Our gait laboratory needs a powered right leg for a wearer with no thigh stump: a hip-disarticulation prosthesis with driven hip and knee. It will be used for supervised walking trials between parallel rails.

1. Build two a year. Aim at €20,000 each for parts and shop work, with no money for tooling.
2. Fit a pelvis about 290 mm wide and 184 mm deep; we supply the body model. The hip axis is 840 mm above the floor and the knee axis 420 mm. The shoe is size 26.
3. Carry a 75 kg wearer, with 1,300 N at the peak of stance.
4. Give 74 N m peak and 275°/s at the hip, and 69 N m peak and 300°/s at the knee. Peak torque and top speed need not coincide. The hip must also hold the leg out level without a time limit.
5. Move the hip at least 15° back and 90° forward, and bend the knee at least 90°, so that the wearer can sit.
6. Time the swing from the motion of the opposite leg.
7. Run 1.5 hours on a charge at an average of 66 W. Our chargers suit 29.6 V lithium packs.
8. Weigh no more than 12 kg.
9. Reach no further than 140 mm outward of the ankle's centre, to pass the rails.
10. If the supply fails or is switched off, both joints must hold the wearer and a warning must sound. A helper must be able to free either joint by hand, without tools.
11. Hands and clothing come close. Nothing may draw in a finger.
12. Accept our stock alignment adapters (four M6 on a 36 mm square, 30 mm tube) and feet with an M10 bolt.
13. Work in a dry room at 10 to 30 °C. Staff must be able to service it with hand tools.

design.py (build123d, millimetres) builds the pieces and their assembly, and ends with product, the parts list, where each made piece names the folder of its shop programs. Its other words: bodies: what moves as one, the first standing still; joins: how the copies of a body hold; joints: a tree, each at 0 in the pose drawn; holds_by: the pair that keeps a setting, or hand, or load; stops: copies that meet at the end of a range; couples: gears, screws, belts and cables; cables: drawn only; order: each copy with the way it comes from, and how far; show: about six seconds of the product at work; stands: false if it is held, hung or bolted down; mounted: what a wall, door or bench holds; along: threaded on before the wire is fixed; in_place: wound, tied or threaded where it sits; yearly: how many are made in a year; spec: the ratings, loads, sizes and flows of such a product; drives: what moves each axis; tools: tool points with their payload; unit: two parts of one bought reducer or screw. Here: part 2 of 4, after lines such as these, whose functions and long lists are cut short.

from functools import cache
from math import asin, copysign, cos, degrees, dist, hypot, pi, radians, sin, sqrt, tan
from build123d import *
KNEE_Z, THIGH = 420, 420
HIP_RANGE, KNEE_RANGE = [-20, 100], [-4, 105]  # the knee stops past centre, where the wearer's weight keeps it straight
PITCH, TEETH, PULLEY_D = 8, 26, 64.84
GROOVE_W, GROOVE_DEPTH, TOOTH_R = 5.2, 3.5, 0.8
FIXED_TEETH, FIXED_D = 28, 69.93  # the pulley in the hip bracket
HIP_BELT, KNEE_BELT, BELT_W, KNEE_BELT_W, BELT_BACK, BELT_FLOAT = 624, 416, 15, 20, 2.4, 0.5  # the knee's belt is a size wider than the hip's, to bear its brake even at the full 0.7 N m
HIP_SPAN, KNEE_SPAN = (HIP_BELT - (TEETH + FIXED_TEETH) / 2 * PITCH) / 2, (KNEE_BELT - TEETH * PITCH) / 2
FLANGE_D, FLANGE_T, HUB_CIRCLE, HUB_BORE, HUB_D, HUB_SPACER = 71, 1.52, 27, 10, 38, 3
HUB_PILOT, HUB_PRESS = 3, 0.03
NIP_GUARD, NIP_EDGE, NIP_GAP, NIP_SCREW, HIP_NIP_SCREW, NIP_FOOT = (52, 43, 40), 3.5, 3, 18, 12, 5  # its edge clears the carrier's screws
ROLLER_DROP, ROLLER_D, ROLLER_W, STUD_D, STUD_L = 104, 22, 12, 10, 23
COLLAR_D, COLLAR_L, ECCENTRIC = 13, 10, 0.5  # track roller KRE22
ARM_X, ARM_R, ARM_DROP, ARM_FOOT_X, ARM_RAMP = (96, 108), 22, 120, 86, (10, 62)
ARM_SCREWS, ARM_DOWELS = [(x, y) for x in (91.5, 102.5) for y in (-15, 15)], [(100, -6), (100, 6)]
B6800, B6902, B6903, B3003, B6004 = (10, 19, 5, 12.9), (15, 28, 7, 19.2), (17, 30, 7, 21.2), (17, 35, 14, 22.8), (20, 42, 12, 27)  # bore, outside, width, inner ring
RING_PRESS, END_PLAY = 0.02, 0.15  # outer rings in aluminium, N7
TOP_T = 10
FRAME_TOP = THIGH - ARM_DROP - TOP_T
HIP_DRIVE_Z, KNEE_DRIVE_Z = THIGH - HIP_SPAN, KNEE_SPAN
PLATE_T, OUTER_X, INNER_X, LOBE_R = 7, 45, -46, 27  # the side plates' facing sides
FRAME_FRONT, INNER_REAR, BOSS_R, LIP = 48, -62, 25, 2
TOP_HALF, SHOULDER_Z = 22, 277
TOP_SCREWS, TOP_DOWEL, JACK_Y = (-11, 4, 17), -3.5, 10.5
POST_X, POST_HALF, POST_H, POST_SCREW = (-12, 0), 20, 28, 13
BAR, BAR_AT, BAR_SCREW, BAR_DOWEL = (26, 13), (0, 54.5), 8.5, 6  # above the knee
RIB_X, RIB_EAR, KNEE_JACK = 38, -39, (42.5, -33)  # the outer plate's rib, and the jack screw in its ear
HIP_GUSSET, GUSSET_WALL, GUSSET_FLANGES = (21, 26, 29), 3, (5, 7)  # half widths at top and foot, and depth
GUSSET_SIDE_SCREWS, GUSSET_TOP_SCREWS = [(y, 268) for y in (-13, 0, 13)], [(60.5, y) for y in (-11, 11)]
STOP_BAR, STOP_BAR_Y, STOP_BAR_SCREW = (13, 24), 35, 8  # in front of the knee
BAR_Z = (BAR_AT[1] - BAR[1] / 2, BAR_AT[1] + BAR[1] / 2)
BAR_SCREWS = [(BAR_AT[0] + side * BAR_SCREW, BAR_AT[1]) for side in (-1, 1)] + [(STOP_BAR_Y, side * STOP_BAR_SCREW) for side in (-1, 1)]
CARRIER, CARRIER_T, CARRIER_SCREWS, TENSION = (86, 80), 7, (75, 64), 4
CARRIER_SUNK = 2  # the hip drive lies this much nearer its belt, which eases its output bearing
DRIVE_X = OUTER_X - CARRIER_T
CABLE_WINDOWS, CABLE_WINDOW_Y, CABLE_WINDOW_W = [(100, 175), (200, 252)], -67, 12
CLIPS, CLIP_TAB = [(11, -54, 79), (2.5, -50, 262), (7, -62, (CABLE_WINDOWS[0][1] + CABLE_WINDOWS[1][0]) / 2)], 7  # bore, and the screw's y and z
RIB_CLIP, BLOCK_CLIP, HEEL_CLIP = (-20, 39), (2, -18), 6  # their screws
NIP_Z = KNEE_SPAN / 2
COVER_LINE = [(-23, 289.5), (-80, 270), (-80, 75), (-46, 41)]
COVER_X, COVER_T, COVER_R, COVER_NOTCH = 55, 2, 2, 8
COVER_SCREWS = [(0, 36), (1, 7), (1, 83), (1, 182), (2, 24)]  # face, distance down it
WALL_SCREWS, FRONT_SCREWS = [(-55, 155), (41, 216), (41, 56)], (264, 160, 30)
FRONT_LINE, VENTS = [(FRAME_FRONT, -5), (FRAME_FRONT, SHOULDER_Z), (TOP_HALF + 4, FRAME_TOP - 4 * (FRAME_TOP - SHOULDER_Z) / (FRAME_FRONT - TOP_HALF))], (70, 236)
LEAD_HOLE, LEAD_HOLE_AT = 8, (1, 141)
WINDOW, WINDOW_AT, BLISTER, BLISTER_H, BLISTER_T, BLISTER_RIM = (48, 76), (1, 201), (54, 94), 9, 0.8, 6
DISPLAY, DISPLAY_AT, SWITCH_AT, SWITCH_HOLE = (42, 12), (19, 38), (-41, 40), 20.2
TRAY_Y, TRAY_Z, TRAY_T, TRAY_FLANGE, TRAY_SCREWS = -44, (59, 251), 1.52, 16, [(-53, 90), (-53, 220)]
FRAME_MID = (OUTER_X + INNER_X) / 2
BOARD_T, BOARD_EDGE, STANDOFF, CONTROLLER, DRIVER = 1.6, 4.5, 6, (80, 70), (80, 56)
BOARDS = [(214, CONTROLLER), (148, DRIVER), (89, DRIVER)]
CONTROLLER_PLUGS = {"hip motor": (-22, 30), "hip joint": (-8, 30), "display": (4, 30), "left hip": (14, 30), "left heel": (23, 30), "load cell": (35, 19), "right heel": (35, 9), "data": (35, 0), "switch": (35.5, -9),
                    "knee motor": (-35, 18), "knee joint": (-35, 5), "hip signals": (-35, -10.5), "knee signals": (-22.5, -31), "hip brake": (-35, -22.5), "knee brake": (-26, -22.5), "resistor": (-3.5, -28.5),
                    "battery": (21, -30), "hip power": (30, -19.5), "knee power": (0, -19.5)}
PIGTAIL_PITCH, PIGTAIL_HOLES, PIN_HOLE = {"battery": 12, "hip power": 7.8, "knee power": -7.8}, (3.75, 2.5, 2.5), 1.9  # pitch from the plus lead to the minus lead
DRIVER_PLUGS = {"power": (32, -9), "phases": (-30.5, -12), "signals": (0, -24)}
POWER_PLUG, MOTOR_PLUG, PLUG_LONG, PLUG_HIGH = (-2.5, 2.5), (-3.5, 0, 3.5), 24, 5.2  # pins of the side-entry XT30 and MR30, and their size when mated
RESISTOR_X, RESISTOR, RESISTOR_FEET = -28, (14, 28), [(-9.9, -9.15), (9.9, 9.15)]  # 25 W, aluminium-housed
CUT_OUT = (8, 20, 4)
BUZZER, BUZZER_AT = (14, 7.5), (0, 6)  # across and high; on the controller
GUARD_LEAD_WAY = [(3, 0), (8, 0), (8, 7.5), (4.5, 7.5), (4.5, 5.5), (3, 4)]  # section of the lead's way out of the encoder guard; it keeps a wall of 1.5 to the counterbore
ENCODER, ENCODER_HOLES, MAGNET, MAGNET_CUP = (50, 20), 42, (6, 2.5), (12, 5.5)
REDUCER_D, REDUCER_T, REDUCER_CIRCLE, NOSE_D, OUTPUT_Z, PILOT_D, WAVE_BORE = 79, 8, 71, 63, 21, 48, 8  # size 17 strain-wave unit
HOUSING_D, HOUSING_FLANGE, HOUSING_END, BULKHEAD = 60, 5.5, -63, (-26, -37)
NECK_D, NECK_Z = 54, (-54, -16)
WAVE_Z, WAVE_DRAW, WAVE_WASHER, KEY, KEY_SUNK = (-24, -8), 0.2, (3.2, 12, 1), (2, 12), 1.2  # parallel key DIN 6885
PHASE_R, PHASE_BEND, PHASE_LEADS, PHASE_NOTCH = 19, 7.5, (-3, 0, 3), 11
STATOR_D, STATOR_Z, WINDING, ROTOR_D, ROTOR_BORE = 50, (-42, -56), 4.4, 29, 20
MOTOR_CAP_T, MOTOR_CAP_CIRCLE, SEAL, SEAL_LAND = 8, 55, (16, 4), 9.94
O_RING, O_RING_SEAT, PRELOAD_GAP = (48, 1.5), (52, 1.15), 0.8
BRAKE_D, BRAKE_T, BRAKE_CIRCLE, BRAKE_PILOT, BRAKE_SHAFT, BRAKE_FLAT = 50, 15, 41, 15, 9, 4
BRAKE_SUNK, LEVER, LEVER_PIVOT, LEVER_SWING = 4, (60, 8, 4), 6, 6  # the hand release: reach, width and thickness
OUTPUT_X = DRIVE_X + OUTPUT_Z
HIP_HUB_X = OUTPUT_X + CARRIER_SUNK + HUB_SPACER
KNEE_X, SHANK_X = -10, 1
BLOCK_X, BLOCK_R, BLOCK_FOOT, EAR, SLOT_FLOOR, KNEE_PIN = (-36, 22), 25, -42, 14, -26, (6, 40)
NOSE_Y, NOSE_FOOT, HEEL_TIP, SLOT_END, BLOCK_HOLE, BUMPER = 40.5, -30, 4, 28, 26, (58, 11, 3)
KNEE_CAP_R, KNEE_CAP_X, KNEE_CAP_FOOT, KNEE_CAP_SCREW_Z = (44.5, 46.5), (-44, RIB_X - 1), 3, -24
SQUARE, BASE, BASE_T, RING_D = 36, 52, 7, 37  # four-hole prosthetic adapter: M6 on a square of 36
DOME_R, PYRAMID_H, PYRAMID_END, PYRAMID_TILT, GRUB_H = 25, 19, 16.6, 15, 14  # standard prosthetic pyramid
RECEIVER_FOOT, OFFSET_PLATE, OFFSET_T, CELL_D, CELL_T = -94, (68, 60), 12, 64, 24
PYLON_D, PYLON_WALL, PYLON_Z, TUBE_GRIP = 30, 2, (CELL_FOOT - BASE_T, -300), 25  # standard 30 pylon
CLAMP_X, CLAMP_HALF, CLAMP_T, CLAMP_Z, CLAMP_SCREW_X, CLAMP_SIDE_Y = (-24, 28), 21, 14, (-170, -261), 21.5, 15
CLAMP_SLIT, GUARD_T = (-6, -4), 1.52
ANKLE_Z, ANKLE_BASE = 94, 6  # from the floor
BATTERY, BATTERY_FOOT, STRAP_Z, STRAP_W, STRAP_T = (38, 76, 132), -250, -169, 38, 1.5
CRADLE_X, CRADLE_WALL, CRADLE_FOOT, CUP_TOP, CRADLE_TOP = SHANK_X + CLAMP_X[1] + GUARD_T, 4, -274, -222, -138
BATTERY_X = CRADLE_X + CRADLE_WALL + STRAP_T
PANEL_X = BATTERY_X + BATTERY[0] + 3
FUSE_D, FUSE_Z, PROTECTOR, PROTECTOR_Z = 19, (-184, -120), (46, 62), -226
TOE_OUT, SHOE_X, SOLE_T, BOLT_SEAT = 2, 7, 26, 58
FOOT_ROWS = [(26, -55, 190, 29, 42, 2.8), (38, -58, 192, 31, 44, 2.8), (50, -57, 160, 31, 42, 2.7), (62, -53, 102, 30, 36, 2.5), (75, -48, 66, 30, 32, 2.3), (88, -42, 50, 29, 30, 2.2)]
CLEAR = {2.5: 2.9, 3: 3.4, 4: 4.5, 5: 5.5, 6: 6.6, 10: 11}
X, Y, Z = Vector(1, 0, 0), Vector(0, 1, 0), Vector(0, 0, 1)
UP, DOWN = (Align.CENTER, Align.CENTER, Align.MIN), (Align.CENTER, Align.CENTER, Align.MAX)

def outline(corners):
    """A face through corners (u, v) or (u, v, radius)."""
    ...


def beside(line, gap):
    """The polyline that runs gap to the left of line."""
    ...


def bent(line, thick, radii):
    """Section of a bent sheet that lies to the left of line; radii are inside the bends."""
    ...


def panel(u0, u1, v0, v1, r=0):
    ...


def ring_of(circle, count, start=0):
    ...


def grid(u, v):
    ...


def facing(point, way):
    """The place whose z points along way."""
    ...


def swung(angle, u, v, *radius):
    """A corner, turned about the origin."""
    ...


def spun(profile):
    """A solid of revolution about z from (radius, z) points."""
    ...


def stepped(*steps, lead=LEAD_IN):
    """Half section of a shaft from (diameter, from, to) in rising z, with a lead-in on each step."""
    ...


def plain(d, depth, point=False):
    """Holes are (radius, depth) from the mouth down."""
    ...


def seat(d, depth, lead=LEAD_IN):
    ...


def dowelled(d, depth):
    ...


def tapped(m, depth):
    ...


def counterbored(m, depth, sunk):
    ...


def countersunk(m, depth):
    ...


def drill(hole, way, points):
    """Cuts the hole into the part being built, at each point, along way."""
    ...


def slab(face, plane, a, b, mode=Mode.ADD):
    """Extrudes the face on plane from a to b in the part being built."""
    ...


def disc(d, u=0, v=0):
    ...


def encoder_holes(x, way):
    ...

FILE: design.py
def wrap(span, low, high):
    """The outline round two circles of radius low and high, span apart along y."""
    tilt = asin((high - low) / span)
    (a, b), (c, d) = ([(side * r * cos(tilt), y - r * sin(tilt)) for side in (-1, 1)] for r, y in ((low, 0), (high, span)))
    return Face(Wire([Edge.make_three_point_arc(a, (0, -low), b), Edge.make_line(b, d), Edge.make_three_point_arc(d, (0, span + high), c), Edge.make_line(c, a)]))


def make_belt(span, top_d, wide):
    low, high = PULLEY_D / 2, top_d / 2
    with BuildPart() as belt:
        with BuildSketch():
            add(wrap(span, low + BELT_BACK, high + BELT_BACK))
            add(wrap(span, low, high), mode=Mode.SUBTRACT)
            with Locations(*((side * (low - 1 + (high - low) * y / span), y) for side in (-1, 1) for y in range(3 * PITCH, int(span) - 2 * PITCH, PITCH))):
                SlotOverall(GROOVE_W + 1, GROOVE_W - 0.4)
        extrude(amount=wide)
    return belt.part


def make_nip_guard():
    """Fills the knee belt's loop up to the flanges and closes round the belt, so that no finger is drawn in. It goes on after the belt"""
    wide, high, thick = NIP_GUARD
    r = FLANGE_D / 2 + NIP_GAP
    room, lid = [Pos(0, -KNEE_SPAN / 2) * wrap(KNEE_SPAN, q, q) for q in (r, r + COVER_T)]
    with BuildPart() as guard:
        with BuildSketch():
            RectangleRounded(wide, high, 2)
            with GridLocations(0, KNEE_SPAN, 1, 2):
                Circle(FLANGE_D / 2 + NIP_GAP, mode=Mode.SUBTRACT)
        extrude(amount=thick)
        slab(lid - room, Plane.XY, NIP_EDGE, thick)
        slab(lid, Plane.XY, thick - COVER_T, thick)
        slab(panel(3 - wide / 2, wide / 2 - 3, -10.5, 10.5, 4), Plane.XY, NIP_FOOT, thick, Mode.SUBTRACT)
        drill(plain(CLEAR[4], NIP_FOOT), Z, [(side * NIP_SCREW, 0, 0) for side in (-1, 1)])
    return guard.part


def make_hip_gusset():
    """Braces the outer plate against the top plate in the hip belt's plane, so that the belt's pull neither tilts the drive nor opens the joint. It also fills the drive pulley's nips"""
    (top, foot, deep), (floor, roof), face = HIP_GUSSET, GUSSET_FLANGES, OUTER_X + PLATE_T
    r = FLANGE_D / 2 + NIP_GAP
    low = HIP_DRIVE_Z + sqrt(r ** 2 - (foot - GUSSET_WALL) ** 2)
    section = lambda inset, z0, z1: (outline([(inset - foot, z0), (foot - inset, z0), (top - inset, z1), (inset - top, z1)]) - disc(2 * (r + inset), 0, HIP_DRIVE_Z)).face()
    pocket = section(GUSSET_WALL, low, FRAME_TOP - roof)
    with BuildPart() as gusset:
        slab(section(0, low, FRAME_TOP), Plane.YZ, face, face + deep)
        slab(pocket.fillet_2d(3.5, pocket.vertices()), Plane.YZ, face + floor, face + deep, Mode.SUBTRACT)
        drill(plain(CLEAR[5], floor), X, [(face, y, z) for y, z in GUSSET_SIDE_SCREWS])
        drill(plain(5, roof), -Z, [(x, y, FRAME_TOP) for x, y in GUSSET_TOP_SCREWS])
    return gusset.part


HIP_BELT_X = HIP_HUB_X + FLANGE_T + BELT_FLOAT
HIP_NIP_SCREWS = [(HIP_BELT_X + BELT_W / 2, side * HIP_NIP_SCREW) for side in (-1, 1)]


def make_hip_nip_guard():
    """Stands on the top plate and fills the hip belt's loop up to the fixed pulley"""
    half, r, wall = NIP_GUARD[0] / 2 + 1, FIXED_D / 2 + NIP_GAP, 2.5
    with BuildPart() as guard:
        slab(panel(-half, half, -ARM_DROP, -r * 0.8, 2) - disc(2 * r), Plane.YZ, HIP_BELT_X, HIP_BELT_X + BELT_W)
        slab(panel(wall - half, half - wall, NIP_FOOT - ARM_DROP, -r - wall, 4), Plane.YZ, HIP_BELT_X, HIP_BELT_X + BELT_W - 1.5, Mode.SUBTRACT)
        drill(counterbored(4, ARM_DROP, ARM_DROP - NIP_FOOT), -Z, [(x, y, 0) for x, y in HIP_NIP_SCREWS])
    return guard.part


# ---- Drive
CAP_FACE = HOUSING_END - MOTOR_CAP_T
BRAKE_FACE = CAP_FACE - BRAKE_T
ROTOR_END = BRAKE_FACE + 2
FRONT_BEARING, REAR_BEARING = BULKHEAD[1], HOUSING_END - B6800[2] + 1  # their rear faces
ROTOR_NOSE, KEY_Z, KEY_FLOOR = WAVE_Z[1] - WAVE_DRAW, sum(WAVE_Z) / 2, WAVE_BORE / 2 - KEY_SUNK
LEVER_Z = BRAKE_FACE + LEVER_PIVOT


def make_reducer_case():
    with BuildPart() as case:
        add(spun([(22, -16), (PILOT_D / 2 - 0.02, -16), (PILOT_D / 2 - 0.02, -REDUCER_T), (REDUCER_D / 2, -REDUCER_T), (REDUCER_D / 2, 0), (NOSE_D / 2 - 0.02, 0),
                  (NOSE_D / 2 - 0.02, OUTPUT_Z - 2), (22, OUTPUT_Z - 2), (22, 14), (25, 14), (25, 6), (22, 6)]))
        drill(plain(CLEAR[4], REDUCER_T), -Z, [(u, v, 0) for u, v in ring_of(REDUCER_CIRCLE, 8, 22.5)])
    return case.part


def make_flexspline():
    """The output flange, its crossed-roller ring and the toothed cup"""
    with BuildPart() as output:
        add(spun([(21, -15), (21.6, -15), (21.6, 6.03), (24.97, 6.03), (24.97, 13.97), (21.6, 13.97), (21.6, OUTPUT_Z), (0, OUTPUT_Z), (0, 5), (21, 5)]))
        drill(seat(HUB_BORE, 8), -Z, [(0, 0, OUTPUT_Z)])
        drill(plain(5, 10), -Z, [(u, v, OUTPUT_Z) for u, v in ring_of(HUB_CIRCLE, 6)])
    return output.part


def make_wave_generator():
    """Keyed to the rotor shaft, and drawn against its shoulder by an end screw"""
    rear, front = WAVE_Z
    with BuildPart() as wave:
        add(spun([(WAVE_BORE / 2, rear), (9, rear), (9, -15), (20.95, -15), (20.95, front), (WAVE_BORE / 2, front)]))
        slab(panel(0, KEY_FLOOR + KEY[0] + 0.2, -KEY[0] / 2 - 0.005, KEY[0] / 2 + 0.005), Plane.XY, rear, front, Mode.SUBTRACT)
    return wave.part


def make_wave_key():
    with BuildPart() as key:
        with BuildSketch(Plane.YZ.offset(KEY_FLOOR)), Locations((0, KEY_Z)):
            SlotOverall(KEY[1], KEY[0], rotation=90)
        extrude(amount=KEY[0])
    return key.part


def make_motor_housing():
    flange, (front, rear) = -REDUCER_T - HOUSING_FLANGE, BULKHEAD
    with BuildPart() as housing:
        add(spun(stepped((HOUSING_D, HOUSING_END, flange), (REDUCER_D, flange, -REDUCER_T))))
        slab(disc(REDUCER_D) - disc(NECK_D), Plane.XY, *NECK_Z, Mode.SUBTRACT)
        drill(plain(*O_RING_SEAT), -Z, [(0, 0, -REDUCER_T)])
        drill(seat(PILOT_D, -REDUCER_T - O_RING_SEAT[1] - front), -Z, [(0, 0, -REDUCER_T - O_RING_SEAT[1])])
        drill(seat(SEAL[0], SEAL[1]), -Z, [(0, 0, front)])
        drill(seat(STATOR_D + 0.04, STATOR_Z[0] - HOUSING_END), Z, [(0, 0, HOUSING_END)])
        drill(plain(STATOR_D - 1.5, rear - STATOR_Z[0]), Z, [(0, 0, STATOR_Z[0])])
        drill(seat(B6800[1] + 0.02, B6800[2]), Z, [(0, 0, rear)])  # the bearing slides in on its shaft, and is bonded
        drill(plain(15, front - rear), Z, [(0, 0, rear)])
        drill(plain(CLEAR[4], HOUSING_FLANGE), Z, [(u, v, flange) for u, v in ring_of(REDUCER_CIRCLE, 8, 22.5)])
        drill(tapped(2.5, 6), Z, [(u, v, HOUSING_END) for u, v in ring_of(MOTOR_CAP_CIRCLE, 4, 45)])
    return housing.part


def make_motor_cap():
    with BuildPart() as cap:
        add(spun(stepped((HOUSING_D, CAP_FACE, HOUSING_END), (STATOR_D, HOUSING_END, HOUSING_END + 1))))
        drill(seat(B6800[1] + 0.02, B6800[2] + PRELOAD_GAP), -Z, [(0, 0, HOUSING_END + 1)])  # the rear bearing floats on a wave washer
        drill(seat(BRAKE_PILOT, MOTOR_CAP_T), Z, [(0, 0, CAP_FACE)])
        drill(plain(CLEAR[2.5], MOTOR_CAP_T), Z, [(u, v, CAP_FACE) for u, v in ring_of(MOTOR_CAP_CIRCLE, 4, 45)])
        drill(plain(2.5, MOTOR_CAP_T + 1), Z, [(u, v, CAP_FACE) for u, v in ring_of(BRAKE_CIRCLE, 3)])
        # The phase leads leave the winding's end and bend outward in this notch, which goes on over them and is then potted in silicone
        slab(panel(-HOUSING_D, PHASE_NOTCH / 2 - PHASE_R, -PHASE_NOTCH / 2, PHASE_NOTCH / 2, 5), Plane.XY, CAP_FACE, HOUSING_END + 1, Mode.SUBTRACT)
    return cap.part


def make_brake():
    """Springs clamp the disc until the coil pulls them off. Both are set to 0.48 N m, to slip at the reducers' 70 N m peak"""
    pilot, r, half, swing = BRAKE_PILOT / 2 - 0.02, BRAKE_D / 2, LEVER[2] / 2, radians(LEVER_SWING)
    with BuildPart() as brake:
        add(spun(stepped((BRAKE_D, BRAKE_FACE, CAP_FACE), (2 * pilot, CAP_FACE, CAP_FACE + 1.5))))
        drill([(7.5, 0), (7.5, BRAKE_T - 3.6), (17.5, BRAKE_T - 3.6), (17.5, BRAKE_T - 1.5), (5.5, BRAKE_T - 1.5), (5.5, BRAKE_T + 1.5), (0, BRAKE_T + 1.5)], Z, [(0, 0, BRAKE_FACE)])
        drill(counterbored(2.5, BRAKE_T, BRAKE_SUNK), Z, [(u, v, BRAKE_FACE) for u, v in ring_of(BRAKE_CIRCLE, 3)])
        drill(plain(2.5, 6), Z, [(0, side * ENCODER_HOLES / 2, BRAKE_FACE) for side in (-1, 1)])
        for way in (Y, -Y):
            drill(plain(3.06, 2), way, [Z * LEVER_Z - way * r])
        slab(panel(r - 1.5, r + 1, -2.5, 2.5), Plane.XY, LEVER_Z - half, LEVER_Z + half / cos(swing) + r * tan(swing), Mode.SUBTRACT)
    return brake.part


def make_release_lever():
    """The brake's hand release, which stands out of the front cover. Pushed outward, it lifts the armature and frees the joint; the brake's springs bring it back"""
    (reach, wide, thick), r = LEVER, BRAKE_D / 2
    with BuildPart() as lever:
        with BuildSketch(Plane.XY.offset(LEVER_Z - thick / 2)):
            Circle(r + 2.5)
            add(panel(-3, reach, -reach, reach), mode=Mode.INTERSECT)
            add(outline([(0, -wide / 2), (reach, -wide / 2, 3), (reach, wide / 2, 3), (0, wide / 2)]))
            Circle(r + 0.5, mode=Mode.SUBTRACT)
            add(panel(r - 1, r + 1, -2, 2))
        extrude(amount=thick)
        for side in (-1, 1):
            slab(disc(3, 0, LEVER_Z), Plane.XZ, *sorted((side * (r - 1.9), side * (r + 1))))
    return lever.part


def make_brake_disc():
    with BuildPart() as rotor:
        slab(disc(34), Plane.XY, CAP_FACE - 3.55, CAP_FACE - 1.55)
        slab(disc(14), Plane.XY, CAP_FACE - 9, CAP_FACE - 3.55)
        slab(disc(BRAKE_SHAFT + 0.04) - panel(BRAKE_FLAT + 0.02, 6, -6, 6), Plane.XY, BRAKE_FACE, CAP_FACE, Mode.SUBTRACT)
    return rotor.part


def make_rotor_shaft():
    rear, front = REAR_BEARING + B6800[2], FRONT_BEARING
    with BuildPart() as shaft:
        add(spun(stepped((BRAKE_SHAFT, ROTOR_END, REAR_BEARING - 1), (B6800[0], REAR_BEARING - 1, rear), (12.5, rear, STATOR_Z[1] - 1), (ROTOR_BORE - 0.04, STATOR_Z[1] - 1, STATOR_Z[0] + 1), (22, STATOR_Z[0] + 1, STATOR_Z[0] + 3),
                         (12.5, STATOR_Z[0] + 3, front), (B6800[0], front, front + B6800[2] + 0.5), (SEAL_LAND, front + B6800[2] + 0.5, WAVE_Z[0]), (WAVE_BORE - 0.02, WAVE_Z[0], ROTOR_NOSE))))
        drill(plain(MAGNET[0] + 0.1, MAGNET[1]), Z, [(0, 0, ROTOR_END)])
        slab(panel(BRAKE_FLAT, 5, -4, 4), Plane.XY, ROTOR_END, CAP_FACE, Mode.SUBTRACT)
        add(make_wave_key(), mode=Mode.SUBTRACT)
        drill(tapped(3, 8), -Z, [(0, 0, ROTOR_NOSE)])
    return shaft.part


def make_stator():
    a, b = STATOR_Z
    with BuildPart() as stator:
        add(spun([(15, b), (16.5, b), (16.5, b - WINDING), (24, b - WINDING), (24, b), (STATOR_D / 2, b), (STATOR_D / 2, a), (24, a), (24, a + WINDING), (16.5, a + WINDING), (16.5, a), (15, a)]))
    return stator.part


def make_ring(bore, outside, width):
    with BuildPart() as ring:
        Cylinder(outside / 2, width, align=UP)
        Cylinder(bore / 2, width, align=UP, mode=Mode.SUBTRACT)
    return ring.part


def make_o_ring():
    bore, cord = O_RING
    with BuildPart() as ring:
        Torus((bore + cord) / 2, cord / 2)
    return ring.part


def make_drive_carrier():
    """Slides in the outer plate's slots; a jack screw sets the belt's tension and bears its pull"""
    with BuildPart() as carrier:
        with BuildSketch():
            RectangleRounded(*CARRIER, 5)
        extrude(amount=CARRIER_T)
        drill(seat(NOSE_D, CARRIER_T), Z, [(0, 0, 0)])
        drill(plain(4, CARRIER_T), Z, [(u, v, 0) for u, v in ring_of(REDUCER_CIRCLE, 8, 22.5)])
        drill(plain(5, CARRIER_T), Z, [(u, v, 0) for u, v in grid(*CARRIER_SCREWS)])
    return carrier.part


# ---- Thigh frame
def on_cover(face, down, x=0, proud=0):
    """A plane on the rear cover's top (0), back (1) or bottom (2), facing out."""
    a, b = (Vector(x, *p) for p in COVER_LINE[face:face + 2])
    way = (b - a).normalized()
    return Plane(a + way * down + way.cross(X) * proud, x_dir=X, z_dir=way.cross(X))


def knee_lobe():
    """The corners that both side plates share below and in front of the cover."""
    y, z = beside(COVER_LINE, COVER_T)[3]
    return [(-LOBE_R, z - (-LOBE_R - y), 12), (-LOBE_R, -LOBE_R, LOBE_R), (FRAME_FRONT, -LOBE_R, 20), (*FRONT_LINE[1], 4), (TOP_HALF, FRAME_TOP)]


def boss_of(bearing):
    """Height of the boss round a knee bearing, and the bore of the lip behind it."""
    return bearing[2] + LIP - PLATE_T, bearing[1] - 5


def side_plate(face, out, bearing, bar):
    """The features that both side plates share. face: x of the inner face; out: the way outward; bar: x of the cross bar's end."""
    high, lip = boss_of(bearing)
    mid, far, boss = face + out.X * PLATE_T / 2, face + out.X * PLATE_T, face - out.X * high
    slab(disc(2 * BOSS_R), Plane.YZ, *sorted((boss, face)))
    drill(seat(bearing[1] - RING_PRESS, bearing[2]), out, [(boss, 0, 0)])
    drill(plain(lip, LIP), -out, [(far, 0, 0)])
    drill(countersunk(4, abs(far - bar)), -out, [(far, y, z) for y, z in BAR_SCREWS])
    drill(seat(BAR_DOWEL + 0.03, abs(far - bar)), out, [(bar, *BAR_AT)])
    drill(seat(5.03, PLATE_T), out, [(face, STOP_BAR_Y, 0)])
    drill(countersunk(3, PLATE_T), -out, [(far, y, z) for y, z in TRAY_SCREWS])
    drill(tapped(4, 11), -Z, [(mid, y, FRAME_TOP) for y in TOP_SCREWS])
    drill(dowelled(4, 7), -Z, [(mid, TOP_DOWEL, FRAME_TOP)])
    drill(tapped(3, 7), -Y, [(mid, FRAME_FRONT, z) for z in FRONT_SCREWS])


def make_outer_plate():
    (y0, z0), (y1, z1), low, end = beside(COVER_LINE, COVER_T)
    flap = [(-40, sum(end) + 40, 5), (-40, 14, 5), (-LOBE_R, 4, 6)]  # covers the knee belt's rear run from the medial side
    top = (y0 + (FRAME_TOP - z0) * (y0 - y1) / (z0 - z1), FRAME_TOP)
    under, over = BAR_Z
    with BuildPart() as plate:
        with BuildSketch(Plane.YZ.offset(OUTER_X)):
            add(outline([top, (y1, z1, 4), (*low, 4), *flap, *knee_lobe()[1:]]))
            with Locations((0, HIP_DRIVE_Z), (0, KNEE_DRIVE_Z)):
                SlotCenterToCenter(TENSION, NOSE_D + 2, rotation=90, mode=Mode.SUBTRACT)
                with Locations(*grid(*CARRIER_SCREWS)):
                    SlotCenterToCenter(TENSION, CLEAR[5], rotation=90, mode=Mode.SUBTRACT)
            for a, b in CABLE_WINDOWS:
                add(panel(CABLE_WINDOW_Y - CABLE_WINDOW_W / 2, CABLE_WINDOW_Y + CABLE_WINDOW_W / 2, a, b, CABLE_WINDOW_W / 2), mode=Mode.SUBTRACT)
            add(panel(-28, 28, 148, 170, 7), mode=Mode.SUBTRACT)
        extrude(amount=PLATE_T)
        wide, high = CARRIER[0] + 1, CARRIER[1] + TENSION + 1
        slab(panel(-wide / 2, wide / 2, HIP_DRIVE_Z - high / 2, HIP_DRIVE_Z + high / 2, 5), Plane.YZ, OUTER_X, OUTER_X + CARRIER_SUNK, Mode.SUBTRACT)
        # A rib from the bearing's boss up to the knee drive bears the belt's pull
        slab(outline([(-BOSS_R, 0), (BOSS_R, 0), (BOSS_R, over, 5), (RIB_EAR, over, 2), (RIB_EAR, under, 2), (-BOSS_R, under, 5)]), Plane.YZ, RIB_X, OUTER_X)
        side_plate(OUTER_X, X, B6004, RIB_X)
        drill(plain(4, BAR[1]), Z, [(*KNEE_JACK, under)])
        drill(tapped(3, 7), X, [(RIB_X, *RIB_CLIP)])
        drill(tapped(4, 8), -X, [(OUTER_X + PLATE_T, side * NIP_SCREW, NIP_Z) for side in (-1, 1)])
        drill(plain(5, PLATE_T), X, [(OUTER_X, y, z) for y, z in GUSSET_SIDE_SCREWS])
        drill(plain(3, PLATE_T), X, [(OUTER_X, y, z) for bore, y, z in CLIPS])
        for face, down in COVER_SCREWS:
            p = on_cover(face, down, OUTER_X + PLATE_T / 2, -COVER_T)
            drill(tapped(3, 7), -p.z_dir, [p.origin])
    return plate.part


def make_inner_plate():
    y, z = beside(COVER_LINE, COVER_T)[3]
    with BuildPart() as plate:
        with BuildSketch(Plane.YZ.offset(INNER_X - PLATE_T)):
            add(outline([(-18, FRAME_TOP), (-28, 244, 10), (INNER_REAR, 236, 6), (INNER_REAR, z + y - INNER_REAR, 6), *knee_lobe()]))
            for window in ([(-46, 168), (34, 168), (34, 268), (-6, 268), (-16, 228), (-46, 222)], [(-46, 68), (19, 68), (19, 30), (34, 30), (34, 154), (-46, 154)]):
                add(outline([(*p, 7) for p in window]), mode=Mode.SUBTRACT)
        extrude(amount=PLATE_T)
        side_plate(INNER_X, -X, B3003, INNER_X)
        encoder_holes(INNER_X - PLATE_T, X)
        drill(plain(3, PLATE_T), X, [(INNER_X - PLATE_T, y, z) for y, z in WALL_SCREWS])
    return plate.part


SIDE_X = (INNER_X - PLATE_T / 2, OUTER_X + PLATE_T / 2)
JACK_X = DRIVE_X + CARRIER_T / 2


def make_top_plate():
    with BuildPart() as plate:
        slab(panel(INNER_X - PLATE_T - COVER_T, ARM_X[1] + 1, -TOP_HALF, TOP_HALF, 2), Plane.XY, 0, TOP_T)
        drill(counterbored(4, TOP_T, 4.5), -Z, [(x, y, TOP_T) for x in SIDE_X for y in TOP_SCREWS])
        drill(counterbored(5, TOP_T, 5.5), -Z, [(x, y, TOP_T) for x, y in GUSSET_TOP_SCREWS])
        drill(counterbored(5, TOP_T, 5.5), Z, [(x, y, 0) for x, y in ARM_SCREWS + [(sum(POST_X) / 2, side * POST_SCREW) for side in (-1, 1)]])
        drill(seat(4.03, TOP_T), Z, [(x, y, 0) for x, y in ARM_DOWELS + [(x, TOP_DOWEL) for x in SIDE_X]])
        drill(plain(5, TOP_T), Z, [(JACK_X, JACK_Y, 0)])
        drill(plain(4, TOP_T), Z, [(x, y, 0) for x, y in HIP_NIP_SCREWS])
        drill(tapped(3, 6.5), Z, [(RESISTOR_X + u, v, 0) for u, v in RESISTOR_FEET])
    return plate.part


def make_cross_bar():
    """Takes the knee block's heel on its rear face when the wearer's weight folds the knee, 7.7 kN at most; a dowel at each end bears the shear"""
    wide, high = BAR
    with BuildPart() as bar:
        slab(panel(INNER_X, RIB_X, -wide / 2, wide / 2), Plane.XY, -high / 2, high / 2)
        for x, way in ((INNER_X, X), (RIB_X, -X)):
            drill(tapped(4, 12), way, [(x, side * BAR_SCREW, 0) for side in (-1, 1)])
            drill(dowelled(BAR_DOWEL, 10), way, [(x, 0, 0)])
    return bar.part


def make_stop_bar():
    """Takes the knee block's nose at toe-off; a dowel at each end bears the shear"""
    wide, high = STOP_BAR
    with BuildPart() as bar:
        slab(panel(INNER_X, OUTER_X, -wide / 2, wide / 2), Plane.XY, -high / 2, high / 2)
        for x, way in ((INNER_X, X), (OUTER_X, -X)):
            drill(tapped(4, 11), way, [(x, 0, side * STOP_BAR_SCREW) for side in (-1, 1)])
            drill(dowelled(5, 10), way, [(x, 0, 0)])
    return bar.part


def make_roller_post():
    with BuildPart() as post:
        slab(outline([(-POST_HALF, 0), (POST_HALF, 0), (POST_HALF, POST_H, 10), (-POST_HALF, POST_H, 10)]), Plane.YZ, *POST_X)
        drill(seat(COLLAR_D + 0.03, POST_X[1] - POST_X[0]), X, [(POST_X[0], 0, ARM_DROP - ROLLER_DROP)])
        drill(tapped(5, 12), Z, [(sum(POST_X) / 2, side * POST_SCREW, 0) for side in (-1, 1)])
    return post.part


def make_roller_stud():
    """Track roller KRE22: the stud, with the post's face at z = 0. Its eccentric collar is turned until the roller meets the rail."""
    with BuildPart() as stud:
        add(spun([(0, -ROLLER_W - 2), (8.5, -ROLLER_W - 2), (8.5, -ROLLER_W - 1.05), (7, -ROLLER_W - 1.05), (7, -0.95), (8.5, -0.95), (8.5, 0), (STUD_D / 2, 0), (STUD_D / 2, STUD_L - 1), (4, STUD_L), (0, STUD_L)]))
        slab(disc(COLLAR_D, -ECCENTRIC), Plane.XY, 0, COLLAR_L)
        slab(outline(ring_of(5 / cos(pi / 6), 6)), Plane.XY, -ROLLER_W - 2, -9, Mode.SUBTRACT)
    return stud.part


def board_holes(size):
    return grid(size[0] - 2 * BOARD_EDGE, size[1] - 2 * BOARD_EDGE)


STANDOFFS = [(FRAME_MID + u, z + v) for z, size in BOARDS for u, v in board_holes(size)]
TRAY_LINE = [(OUTER_X, TRAY_Y - TRAY_FLANGE), (OUTER_X, TRAY_Y), (INNER_X, TRAY_Y), (INNER_X, TRAY_Y - TRAY_FLANGE)]


def make_board_tray():
    with BuildPart() as tray:
        slab(bent(TRAY_LINE, TRAY_T, [TRAY_T] * 2), Plane.XY, *TRAY_Z)
        for z, (wide, high) in BOARDS:
            slab(panel(FRAME_MID - 28, FRAME_MID + 28, z - high / 2 + 6, z + high / 2 - 6, 6), Plane.XZ, 0, -TRAY_Y + 3, Mode.SUBTRACT)
        drill(plain(4.2, TRAY_T), -Y, [(x, TRAY_Y, z) for x, z in STANDOFFS])
        drill(plain(4.2, OUTER_X - INNER_X), X, [(INNER_X, y, z) for y, z in TRAY_SCREWS])
    return tray.part


def make_board(size):
    with BuildPart() as board:
        with BuildSketch():
            RectangleRounded(*size, 2)
            with Locations(*board_holes(size)):
                Circle(1.6, mode=Mode.SUBTRACT)
        extrude(amount=BOARD_T)
    return board.part


def make_controller_board():
    with BuildPart() as board:
        add(make_board(CONTROLLER))
        for (name, pitch), hole in zip(PIGTAIL_PITCH.items(), PIGTAIL_HOLES):
            drill(plain(hole, BOARD_T), Z, [Vector(*CONTROLLER_PLUGS[name]) + X * side * pitch / 2 for side in (-1, 1)])
    return board.part


def make_driver_board():
    with BuildPart() as board:
        add(make_board(DRIVER))
        drill(plain(PIN_HOLE, BOARD_T), Z, [Vector(*DRIVER_PLUGS[name]) + X * u for name, pins in (("power", POWER_PLUG), ("phases", MOTOR_PLUG)) for u in pins])
    return board.part


def make_side_plug(pins):
    """A side-entry socket with its plug in it, on a board's face; the pins stand on y = 0"""
    half, body = pins[-1] + 2.6, PLUG_LONG - 4
    with BuildPart() as plug:
        slab(panel(-half, half, -1.5, body, 1), Plane.XY, 0, PLUG_HIGH)
        with Locations(*(facing((u, body, PLUG_HIGH / 2), Y) for u in pins)):
            Cylinder(1.6, PLUG_LONG - body, align=UP)
    return plug.part


def make_brake_resistor():
    """Burns what the motors give back when the battery cannot take it; the top plate cools it"""
    thick, long = RESISTOR
    with BuildPart() as resistor:
        slab(panel(-thick / 2, thick / 2, -thick, 0, 1), Plane.XZ, -long / 2, long / 2)
        for u, v in RESISTOR_FEET:
            slab(panel(0, copysign(long / 2, u), v - 4.85, v + 4.85, 1), Plane.XY, -2.5, 0)
        slab(disc(2, 0, -thick / 2), Plane.XZ, -long / 2 - 8, long / 2 + 8)
        drill(plain(3.2, 2.5), -Z, [(u, v, 0) for u, v in RESISTOR_FEET])
    return resistor.part


def make_thermal_cut_out():
    """Bonded to the brake resistor, and in series with it"""
    wide, long, thick = CUT_OUT
    with BuildPart() as switch:
        slab(panel(-wide / 2, wide / 2, -thick, 0, 1), Plane.XZ, -long / 2, long / 2)
    return switch.part


def make_buzzer():
    """Sounds from the controller's storage capacitor when the supply is lost"""
    wide, high = BUZZER
    with BuildPart() as buzzer:
        add(spun(stepped((wide, 0, high))))
        drill(plain(2, 2), -Z, [(0, 0, high)])
    return buzzer.part


def make_encoder_board():
    with BuildPart() as board:
        with BuildSketch():
            RectangleRounded(*ENCODER, 4)
            with GridLocations(ENCODER_HOLES, 0, 2, 1):
                Circle(1.35, mode=Mode.SUBTRACT)
        extrude(amount=BOARD_T)
    return board.part


def make_encoder_guard():
    """Open at the top for the knee encoder's lead."""
    long, wide = ENCODER
    with BuildPart() as guard:
        slab(panel(-long / 2 - 2, long / 2 + 2, -wide / 2 - 2.5, wide / 2 + 2.5, 6), Plane.XY, 0, 9)
        slab(panel(-long / 2 - 0.4, long / 2 + 0.4, -wide / 2 - 0.4, wide / 2 + 0.4, 4), Plane.XY, 0, BOARD_T, Mode.SUBTRACT)
        slab(panel(-17, 17, -wide / 2 - 0.4, wide / 2 + 0.4), Plane.XY, 0, 7.5, Mode.SUBTRACT)
        slab(outline(GUARD_LEAD_WAY), Plane.YZ, 0, long, Mode.SUBTRACT)
        drill(counterbored(2.5, 9, 3), -Z, [(side * ENCODER_HOLES / 2, 0, 9) for side in (-1, 1)])
    return guard.part


def make_cable_clip(bore):
    middle = (-bore / 2 - CLIP_TAB, bore / 2 + 1)
    with BuildPart() as clip:
        with BuildSketch(Plane.XZ):
            add(panel(middle[0], 4.5, 0, 2) + disc(bore + 2, *middle) - disc(bore, *middle))
        extrude(amount=4.5, both=True)
        drill(plain(CLEAR[3], 2), Z, [(0, 0, 0)])
    return clip.part

def make_window_edging(long):
    """Lines a cable window of the outer plate"""
    with BuildPart() as edging:
        for a, b, more in ((-1, 0, 0.8), (0, PLATE_T, 0), (PLATE_T, PLATE_T + 1, 0.8)):
            with BuildSketch(Plane.XY.offset(a)):
                SlotOverall(long + 2 * more, CABLE_WINDOW_W + 2 * more, rotation=90)
                SlotOverall(long - 2, CABLE_WINDOW_W - 2, rotation=90, mode=Mode.SUBTRACT)
            extrude(amount=b - a)
    return edging.part


def make_grommet():
    r = LEAD_HOLE / 2
    with BuildPart() as grommet:
        add(spun([(2.5, -COVER_T - 1.5), (r + 1.5, -COVER_T - 1.5), (r + 1.5, -COVER_T), (r, -COVER_T), (r, 0), (r + 1.5, 0), (r + 1.5, 1.5), (2.5, 1.5)]))
    return grommet.part


# ---- Covers
WALL_X = INNER_X - PLATE_T - COVER_T
WALL_BEND_Z = (COVER_LINE[2][1] + 5, COVER_LINE[1][1] - 6)


def wall_outline():
    """The medial wall beyond its bend, in y and z. Both flaps are cemented to its edge, which backs the stop switch."""
    (y0, z0), (y1, z1), (y2, z2), (y3, z3) = beside(COVER_LINE, COVER_T + 0.2)
    start = COVER_LINE[1][0] + COVER_T + COVER_R
    return [(start, WALL_BEND_Z[0]), (start + 2, WALL_BEND_Z[0]), (start + 2, z2 - (start + 2 - y2)), (y3, z3), (FRAME_FRONT, z3, 3), (*FRONT_LINE[1], 3), (TOP_HALF + 1, z0), (y0, z0),
            (start + 2, z1 + (start + 2 - y1) * (z0 - z1) / (y0 - y1)), (start + 2, WALL_BEND_Z[1]), (start, WALL_BEND_Z[1])]


def make_rear_cover():
    rear, flat = COVER_LINE[1][0], WALL_X + COVER_T + COVER_R
    with BuildPart() as cover:
        slab(bent(COVER_LINE, COVER_T, [COVER_R] * 2), Plane.YZ, WALL_X, COVER_X)
        slab(panel(WALL_X, flat, WALL_BEND_Z[0] - 2, WALL_BEND_Z[1] + 2), Plane.XZ, -rear - COVER_T, -rear, Mode.SUBTRACT)
        slab(bent([(WALL_X, rear + 8), (WALL_X, rear), (WALL_X + 8, rear)], COVER_T, [COVER_R]), Plane.XY, *WALL_BEND_Z)
        slab(outline(wall_outline()), Plane.YZ, WALL_X, WALL_X + COVER_T)
        slab(Pos(*WINDOW_AT) * panel(-WINDOW[0] / 2, WINDOW[0] / 2, -WINDOW[1] / 2, WINDOW[1] / 2, 3), Plane.XZ, -rear - COVER_T, -rear, Mode.SUBTRACT)
        slab(panel(-DISPLAY[0] / 2, DISPLAY[0] / 2, -DISPLAY[1] / 2, DISPLAY[1] / 2, 1), on_cover(0, DISPLAY_AT[1], DISPLAY_AT[0]), -COVER_T, 0, Mode.SUBTRACT)
        slab(disc(SWITCH_HOLE), on_cover(0, SWITCH_AT[1], SWITCH_AT[0]), -COVER_T, 0, Mode.SUBTRACT)
        slab(panel(BLOCK_X[0] - 4, BLOCK_X[1] + 4, -COVER_NOTCH, COVER_NOTCH, 2), on_cover(2, dist(*COVER_LINE[2:])), -COVER_T, 0, Mode.SUBTRACT)  # the knee block's heel swings through
        for face, down in COVER_SCREWS:
            slab(disc(CLEAR[3]), on_cover(face, down, SIDE_X[1]), -COVER_T, 0, Mode.SUBTRACT)
        drill(plain(CLEAR[3], COVER_T), X, [(WALL_X, y, z) for y, z in WALL_SCREWS])
        drill(plain(LEAD_HOLE, COVER_T), Y, [(LEAD_HOLE_AT[0], rear, LEAD_HOLE_AT[1])])
    return cover.part


def make_front_cover():
    """Vented, with a slot for each brake's release lever"""
    throw = (FRAME_FRONT + COVER_T) * tan(radians(LEVER_SWING))
    with BuildPart() as cover:
        slab(bent(FRONT_LINE[::-1], COVER_T, [COVER_R]), Plane.YZ, WALL_X, COVER_X)
        with BuildSketch(Plane.XZ.offset(-FRAME_FRONT)):
            with Locations(*((x, z) for x in SIDE_X for z in FRONT_SCREWS)):
                Circle(CLEAR[3] / 2)
            with Locations(*((0, z) for z in VENTS)), GridLocations(0, 9, 1, 5):
                SlotOverall(50, 4)
            with Locations(*((x + LEVER_Z + throw / 2, z) for x, z in ((DRIVE_X + CARRIER_SUNK, HIP_DRIVE_Z), (DRIVE_X, KNEE_DRIVE_Z)))):
                RectangleRounded(LEVER[2] + throw + 2, LEVER[1] + TENSION + 1, 2)
        extrude(amount=-COVER_T, mode=Mode.SUBTRACT)
    return cover.part


def blister_form(inset):
    """The blister's outside, or with inset its forming tool; the flange's underside is z = 0."""
    wide, high = BLISTER
    with BuildPart() as form:
        with BuildSketch(Plane.XY.offset(BLISTER_T - inset)):
            RectangleRounded(wide - 2 * inset, high - 2 * inset, 8 - inset)
        extrude(amount=BLISTER_H - BLISTER_T, taper=12)
        fillet(form.edges().group_by(Axis.Z)[-1], 3 - inset)
    return form.part


def make_window_blister():
    with BuildPart() as blister:
        Box(BLISTER[0] + 2 * BLISTER_RIM, BLISTER[1] + 2 * BLISTER_RIM, BLISTER_T, align=UP)
        add(blister_form(0))
        add(blister_form(BLISTER_T), mode=Mode.SUBTRACT)
    return blister.part


def make_display():
    with BuildPart() as display:
        slab(panel(-24, 24, -10, 10), Plane.XY, -5, 0)
        slab(panel(-25, 25, -13, 13, 1), Plane.XY, -6.6, -5)
        slab(panel(-6, 6, 7, 12), Plane.XY, -11, -6.6)
    return display.part


def make_stop_switch():
    with BuildPart() as switch:
        add(spun([(0, -15), (10, -15), (10, -COVER_T - 3), (10.6, -COVER_T), (10, -COVER_T), (10, 0), (11.5, 0), (11.5, 1.2), (10.5, 2), (0, 2)]))
        slab(outline([(-8, 2), (8, 2), (8, 2.4), (0, 2.8), (-8, 5.5)]), Plane.YZ, -9, 9)
        slab(disc(23), Plane.XY, -20, 8, Mode.INTERSECT)
        slab(disc(30) - disc(16), Plane.XY, 2, 8, Mode.SUBTRACT)
        with Locations((0, -3.5, -15), (0, 3.5, -15)):
            Box(4.8, 0.8, 6, align=DOWN)
    return switch.part


def make_inline_plug(long, wide=14, high=8, latch=True):
    with BuildPart() as plug:
        slab(panel(-wide / 2, wide / 2, -long / 2, long / 2, 1.5), Plane.XY, 0, high)
        slab(panel(-wide / 2 - 1, wide / 2 + 1, -long / 10, long / 3, 1.5), Plane.XY, 0, high + 1.5)
        if latch:
            slab(panel(-2.5, 2.5, -long / 4, long / 8), Plane.XY, high, high + 3.5)
    return plug.part


# ---- Knee and shank
KNEE_SEAT_X = (INNER_X - PLATE_T + LIP, OUTER_X + PLATE_T - LIP - B6004[2])  # the bearings' medial faces
KNEE_PIN_X = (BLOCK_X[0] + EAR / 2, BLOCK_X[1] - EAR / 2)
NOSE_STOP, HEEL_STOP = -STOP_BAR[1] / 2 - BUMPER[2], BAR_AT[0] - BAR[0] / 2 - BUMPER[2]  # the bumpers' faces, in z and in y
BUMPERS = [Plane((sum(BLOCK_X) / 2, y, z), x_dir=X, z_dir=way) for y, z, way in ((STOP_BAR_Y, NOSE_STOP, Z), (HEEL_STOP, BAR_AT[1], Y))]
HEEL_UNDER = [swung(KNEE_RANGE[1], HEEL_STOP - HEEL_TIP, BAR_Z[1]), (-BASE / 2 - 1, BLOCK_FOOT)]
HEEL_WAY = (Vector(0, *HEEL_UNDER[1]) - Vector(0, *HEEL_UNDER[0])).normalized()
UNDER_HEEL = Plane(Vector(sum(BLOCK_X) / 2, *HEEL_UNDER[1]) - HEEL_WAY * HEEL_CLIP, x_dir=HEEL_WAY, z_dir=HEEL_WAY.cross(X))
KNEE_COLLAR_D = 25


def make_knee_shaft():
    """Stepped, so that each bearing is pressed over its own seat only."""
    end, step, flange = *KNEE_SEAT_X, OUTER_X + PLATE_T + 0.5
    shoulder = step + B6004[2]
    with BuildPart() as shaft:
        add(spun(stepped((B3003[0], end, step), (B6004[0], step, shoulder), (KNEE_COLLAR_D, shoulder, flange), (HUB_D, flange, OUTPUT_X))))
        drill(plain(MAGNET_CUP[0] + 0.1, MAGNET_CUP[1]), Z, [(0, 0, end)])
        drill(seat(HUB_BORE, HUB_PILOT + 0.5), -Z, [(0, 0, OUTPUT_X)])
        drill(plain(5, OUTPUT_X - flange), -Z, [(u, v, OUTPUT_X) for u, v in ring_of(HUB_CIRCLE, 6)])
        drill(plain(KNEE_PIN[0], 30), X, [(-15, 0, x) for x in KNEE_PIN_X])
    return shaft.part


def make_knee_spacer():
    long = KNEE_SEAT_X[1] - BLOCK_X[1] - END_PLAY
    with BuildPart() as spacer:
        add(spun(stepped((KNEE_COLLAR_D - 1, 0, long))))
        drill(seat(B3003[0] + 0.1, long), -Z, [(0, 0, long)])
    return spacer.part


def make_bumper():
    """Hard rubber, 90 Shore A"""
    long, wide, thick = BUMPER
    with BuildPart() as bumper:
        with BuildSketch():
            RectangleRounded(long, wide, 1)
        extrude(amount=thick)
    return bumper.part


def make_knee_block():
    """Its nose meets the front bumper at full extension, and its long heel the rear one at full flexion"""
    (x0, x1), (straight, folded) = BLOCK_X, KNEE_RANGE
    nose = lambda y: (NOSE_STOP + y * sin(radians(straight))) / cos(radians(straight))
    heel = lambda y: (HEEL_STOP - y * cos(radians(folded))) / sin(radians(folded))
    with BuildPart() as block:
        slab(outline([(-BLOCK_R, BLOCK_R, BLOCK_R), (-BLOCK_R, heel(-BLOCK_R), 5), swung(folded, HEEL_STOP, BAR_Z[1], 1), (*HEEL_UNDER[0], 1), HEEL_UNDER[1], (BLOCK_R + 3, BLOCK_FOOT, 3), (NOSE_Y, NOSE_FOOT, 1), (NOSE_Y, nose(NOSE_Y), 1),
                      swung(straight, BLOCK_R, NOSE_STOP, 4), (BLOCK_R * tan(radians(45 - straight / 2)), BLOCK_R, BLOCK_R)]), Plane.YZ, x0, x1)
        slab(disc(22), Plane.YZ, KNEE_SEAT_X[0] + B3003[2], x0)
        slab(panel(x0 + EAR, x1 - EAR, -50, SLOT_END, 10), Plane.XY, SLOT_FLOOR, 30, Mode.SUBTRACT)
        drill(seat(B3003[0] + 0.03, 70), -X, [(x1, 0, 0)])
        drill(seat(KNEE_PIN[0], 2 * BLOCK_R + 1), Y, [(x, -BLOCK_R, 0) for x in KNEE_PIN_X])
        drill(tapped(6, 11), Z, [(KNEE_X + u, v, BLOCK_FOOT) for u, v in grid(SQUARE, SQUARE)])
        drill(tapped(3, 7), -Y, [(x, NOSE_Y, KNEE_CAP_SCREW_Z) for x in KNEE_PIN_X])
        drill(plain(BLOCK_HOLE, SLOT_FLOOR - BLOCK_FOOT), Z, [((x0 + x1) / 2, 0, BLOCK_FOOT)])
        drill(tapped(3, 7), -X, [(x1, *BLOCK_CLIP)])
        drill(tapped(3, 7), -UNDER_HEEL.z_dir, [UNDER_HEEL.origin])
    return block.part


def make_knee_cap():
    """Turns with the shank, under the front cover, and keeps fingers out of the extension stop when the knee is bent"""
    inner, outer = KNEE_CAP_R
    with BuildPart() as cap:
        with BuildSketch(Plane.YZ.offset(KNEE_CAP_X[0])):
            Circle(outer)
            add(outline([(0, 0), (NOSE_Y, 0), (NOSE_Y, NOSE_FOOT), (outer, NOSE_FOOT), (outer + 1, outer), (0, outer + 1)]), mode=Mode.INTERSECT)
            add(panel(NOSE_Y, NOSE_Y + KNEE_CAP_FOOT, NOSE_FOOT + 1, 0))
            Circle(inner, mode=Mode.SUBTRACT)
        extrude(amount=KNEE_CAP_X[1] - KNEE_CAP_X[0])
        drill(plain(CLEAR[3], KNEE_CAP_FOOT), Y, [(x, NOSE_Y, KNEE_CAP_SCREW_Z) for x in KNEE_PIN_X])
    return cap.part


DOME_SUNK = sqrt(DOME_R ** 2 - (RING_D / 2) ** 2)
TILT = radians(PYRAMID_TILT)
GRUB_TIP = PYRAMID_END / 2 - (PYRAMID_H - GRUB_H) * tan(TILT)
GRUBS = [(Vector(u, v, 0) * GRUB_TIP + Z * GRUB_H, Vector(u, v, 0) * cos(TILT) - Z * sin(TILT)) for u, v in ring_of(2, 4)]  # tip, way out


def pyramid():
    """Adds the dome and the pyramid, which stand on z = 0."""
    add(Solid.make_sphere(DOME_R, Plane((0, 0, -DOME_SUNK)), degrees(asin(DOME_SUNK / DOME_R))))
    halves = [(z, PYRAMID_END / 2 - (PYRAMID_H - z) * tan(TILT)) for z in (6, PYRAMID_H)]
    loft([Pos(0, 0, z) * panel(-h, h, -h, h) for z, h in halves])


def receive(top):
    """Adds the ring that rides on a dome whose base is z = 0."""
    slab(disc(RING_D), Plane.XY, 3, top)
    add(Solid.make_sphere(DOME_R, Plane((0, 0, -DOME_SUNK))), mode=Mode.SUBTRACT)
    drill(plain(25, PYRAMID_H + 4), Z, [(0, 0, 0)])
    for tip, out in GRUBS:
        drill(plain(8, 16), out, [tip])


def four_holes(z, way):
    slab(panel(-BASE / 2, BASE / 2, -BASE / 2, BASE / 2, 8), Plane.XY, *sorted((z, z + way.Z * BASE_T)))
    drill(countersunk(6, BASE_T), way, [(u, v, z) for u, v in grid(SQUARE, SQUARE)])


def tube_clamp(mouth):
    """Adds the slit barrel for the pylon, which enters along -z at mouth; the slit faces forward."""
    slab(disc(RING_D), Plane.XY, mouth - TUBE_GRIP, mouth)
    slab(panel(-8, 8, 14, 27, 2), Plane.XY, mouth - 13, mouth - 1)
    drill(seat(PYLON_D, TUBE_GRIP), -Z, [(0, 0, mouth)])
    slab(panel(-1, 1, 0, 30), Plane.XY, mouth - 20, mouth, Mode.SUBTRACT)
    drill(plain(5, 8), -X, [(0, 22, mouth - 7)])
    drill(plain(CLEAR[5], 14), X, [(0, 22, mouth - 7)])


def make_knee_pyramid():
    with BuildPart() as adapter:
        four_holes(0, -Z)
        pyramid()
    return adapter.part


RECEIVER_H = BLOCK_FOOT - BASE_T - RECEIVER_FOOT
ANKLE_MOUTH = PYLON_Z[1] + KNEE_Z - ANKLE_Z + TUBE_GRIP


def make_pyramid_receiver():
    with BuildPart() as receiver:
        receive(RECEIVER_H)
        four_holes(RECEIVER_H - BASE_T, Z)
    return receiver.part


def make_tube_adapter():
    with BuildPart() as adapter:
        four_holes(BASE_T, -Z)
        tube_clamp(BASE_T + TUBE_GRIP)
    return adapter.part


def make_ankle_clamp():
    with BuildPart() as clamp:
        receive(ANKLE_MOUTH - TUBE_GRIP)
        tube_clamp(ANKLE_MOUTH)
    return clamp.part


def make_foot_adapter():
    with BuildPart() as adapter:
        add(spun([(0, -ANKLE_BASE), (26, -ANKLE_BASE), (26, -3), (RING_D / 2, 0), (0, 0)]))
        pyramid()
        drill(plain(10, 12.5), Z, [(0, 0, -ANKLE_BASE)])
    return adapter.part


def make_offset_plate():
    """Sets the shank outward of the knee."""
    mid, (wide, deep) = (KNEE_X + SHANK_X) / 2, OFFSET_PLATE
    with BuildPart() as plate:
        slab(panel(mid - wide / 2, mid + wide / 2, -deep / 2, deep / 2, 14), Plane.XY, -OFFSET_T, 0)
        slab(panel(mid - 22, mid + 22, -9, 9, 9), Plane.XY, -OFFSET_T, 0, Mode.SUBTRACT)
        drill(plain(6, OFFSET_T), -Z, [(KNEE_X + u, v, 0) for u, v in grid(SQUARE, SQUARE)])
        drill(countersunk(6, OFFSET_T), -Z, [(SHANK_X + u, v, 0) for u, v in grid(SQUARE, SQUARE)])
    return plate.part


def make_load_cell():
    r = CELL_D / 2
    with BuildPart() as cell:
        add(spun([(0, 0), (r - 1, 0), (r, 1), (r, 6), (r - 2, 6), (r - 2, CELL_T - 6), (r, CELL_T - 6), (r, CELL_T - 1), (r - 1, CELL_T), (0, CELL_T)]))
        with PolarLocations(r - 2, 6), Locations(Location((0, 0, CELL_T / 2), (0, 90, 0))):
            Cylinder(3.5, 3)
        for z, way in ((0, Z), (CELL_T, -Z)):
            drill(plain(6, 11), way, [(u, v, z) for u, v in grid(SQUARE, SQUARE)])
    return cell.part


def make_pylon():
    return make_ring(PYLON_D - 2 * PYLON_WALL, PYLON_D, PYLON_Z[0] - PYLON_Z[1])


def make_pylon_clamp():
    x0, x1 = CLAMP_X
    with BuildPart() as clamp:
        slab(panel(x0, x1, -CLAMP_HALF, CLAMP_HALF, 3), Plane.XY, -CLAMP_T / 2, CLAMP_T / 2)
        drill(seat(PYLON_D + 0.05, CLAMP_T), -Z, [(0, 0, CLAMP_T / 2)])
        slab(panel(0, x1, *CLAMP_SLIT), Plane.XY, -CLAMP_T / 2, CLAMP_T / 2, Mode.SUBTRACT)
        drill([(CLEAR[4] / 2, 0), (CLEAR[4] / 2, CLAMP_HALF - 5), *((r, CLAMP_HALF - 5 + d) for r, d in tapped(4, 12))], Y, [(CLAMP_SCREW_X, -CLAMP_HALF, 0)])
        drill(tapped(4, 9), -X, [(x1, CLAMP_SIDE_Y, 0)])
        drill(tapped(4, 9), X, [(x0, CLAMP_SIDE_Y, 0)])
    return clamp.part


GUARD_LINE = [(CLAMP_X[0], -CLAMP_HALF), (CLAMP_X[0], CLAMP_HALF + 3), (CLAMP_X[1], CLAMP_HALF + 3), (CLAMP_X[1], -CLAMP_HALF)]
GUARD_Z = (CLAMP_Z[1] - CLAMP_T / 2, CLAMP_Z[0] + CLAMP_T / 2)


def make_shank_guard():
    with BuildPart() as guard:
        slab(bent(GUARD_LINE, GUARD_T, [GUARD_T] * 2), Plane.XY, *GUARD_Z)
        fillet(guard.edges().filter_by(Axis.X).group_by(Axis.Y)[0], 4)
        drill(plain(CLEAR[4], 80), X, [(-40, CLAMP_SIDE_Y, z) for z in CLAMP_Z])
    return guard.part


FUSE_X = PANEL_X + STRAP_T + 0.5 + FUSE_D / 2


def make_battery_cradle():
    half, inner = BATTERY[1] / 2 + 0.4, CRADLE_X + CRADLE_WALL
    with BuildPart() as cradle:
        slab(outline([(-half - 2, CUP_TOP), (-half - 2, CRADLE_FOOT, 22), (half + 2, CRADLE_FOOT, 22), (half + 2, CUP_TOP)]), Plane.YZ, CRADLE_X, PANEL_X)
        slab(panel(-24, 24, CUP_TOP - 10, GUARD_Z[1] + 2, 6), Plane.YZ, CRADLE_X, inner)
        slab(panel(-half + 4, half - 4, CUP_TOP - 10, CRADLE_TOP, 6), Plane.YZ, PANEL_X - 3, PANEL_X)
        slab(panel(BATTERY_X - 0.4, PANEL_X - 3, -half, half, 2), Plane.XY, BATTERY_FOOT, CUP_TOP, Mode.SUBTRACT)
        slab(outline([(-half + 4, BATTERY_FOOT), (-half + 4, CRADLE_FOOT + 2, 16), (half - 4, CRADLE_FOOT + 2, 16), (half - 4, BATTERY_FOOT)]), Plane.YZ, inner, PANEL_X - 3, Mode.SUBTRACT)
        slab(outline([(PANEL_X, -9), (FUSE_X, -9), (FUSE_X, 9), (PANEL_X, 9)]), Plane.XY, CRADLE_TOP - 10, CRADLE_TOP)
        slab(disc(FUSE_D + 4, FUSE_X), Plane.XY, CRADLE_TOP - 10, CRADLE_TOP)
        drill(plain(FUSE_D + 0.4, 10), -Z, [(FUSE_X, 0, CRADLE_TOP)])
        drill(countersunk(4, CRADLE_WALL), -X, [(inner, CLAMP_SIDE_Y, z) for z in CLAMP_Z])
        drill(plain(10, 3), -X, [(PANEL_X, CLAMP_SIDE_Y, z) for z in CLAMP_Z])  # for the screws and their key
    return cradle.part


def make_battery():
    with BuildPart() as battery:
        Box(*BATTERY, align=(Align.MIN, Align.CENTER, Align.MIN))
        fillet(battery.edges(), 3)
    return battery.part


def make_battery_strap():
    half = BATTERY[1] / 2
    with BuildPart() as strap:
        slab(panel(BATTERY_X - STRAP_T, PANEL_X + STRAP_T, -half - STRAP_T, half + STRAP_T, 3 + STRAP_T), Plane.XY, -STRAP_W / 2, STRAP_W / 2)
        slab(panel(BATTERY_X, PANEL_X, -half, half, 3), Plane.XY, -STRAP_W / 2, STRAP_W / 2, Mode.SUBTRACT)
    return strap.part


def make_fuse_holder():
    """The cap above the cradle's ring unscrews for the fuse."""
    with BuildPart() as holder:
        add(spun(stepped((10, FUSE_Z[0], FUSE_Z[0] + 6), (FUSE_D, FUSE_Z[0] + 6, CRADLE_TOP), (FUSE_D + 3, CRADLE_TOP, FUSE_Z[1] - 4), (10, FUSE_Z[1] - 4, FUSE_Z[1]), lead=1.4)))
    return holder.part


def make_protection_board():
    wide, high = PROTECTOR
    with BuildPart() as board:
        slab(panel(-wide / 2, wide / 2, -high / 2, high / 2, 2), Plane.XY, 0, 3)
        slab(panel(-wide / 2 + 4, wide / 2 - 4, -high / 2 + 4, high / 2 - 10), Plane.XY, 3, 8)
        with Locations((0, -3, 8)), GridLocations(7, 0, 6, 1):
            Box(2, high - 14, 14, align=UP)
    return board.part


def waterline(z, heel, toe, at_heel, at_ball, n, more=0):
    """The plan of a foot at height z; the heel is fuller than the toe."""
    points = []
    for k in range(24):
        along, across = (copysign(abs(f(2 * pi * k / 24)) ** (2 / (n + 1.2 * (6 < k < 18))), f(2 * pi * k / 24)) for f in (cos, sin))
        half = at_heel + (at_ball - at_heel) * (1 + along) / 2 + more
        points.append((-half * round(across, 6), (heel + toe) / 2 + ((toe - heel) / 2 + more) * round(along, 6), z))
    return Face(Wire([Edge.make_spline(points, periodic=True, parameters=list(range(25)))]))


def make_foot():
    with BuildPart() as foot:
        loft([waterline(*row) for row in FOOT_ROWS])
        drill([(10, 0), (10, BOLT_SEAT - SOLE_T), (CLEAR[10] / 2, BOLT_SEAT - SOLE_T), (CLEAR[10] / 2, 70), (0, 70)], Z, [(SHANK_X - SHOE_X, 0, SOLE_T)])
    return foot.part
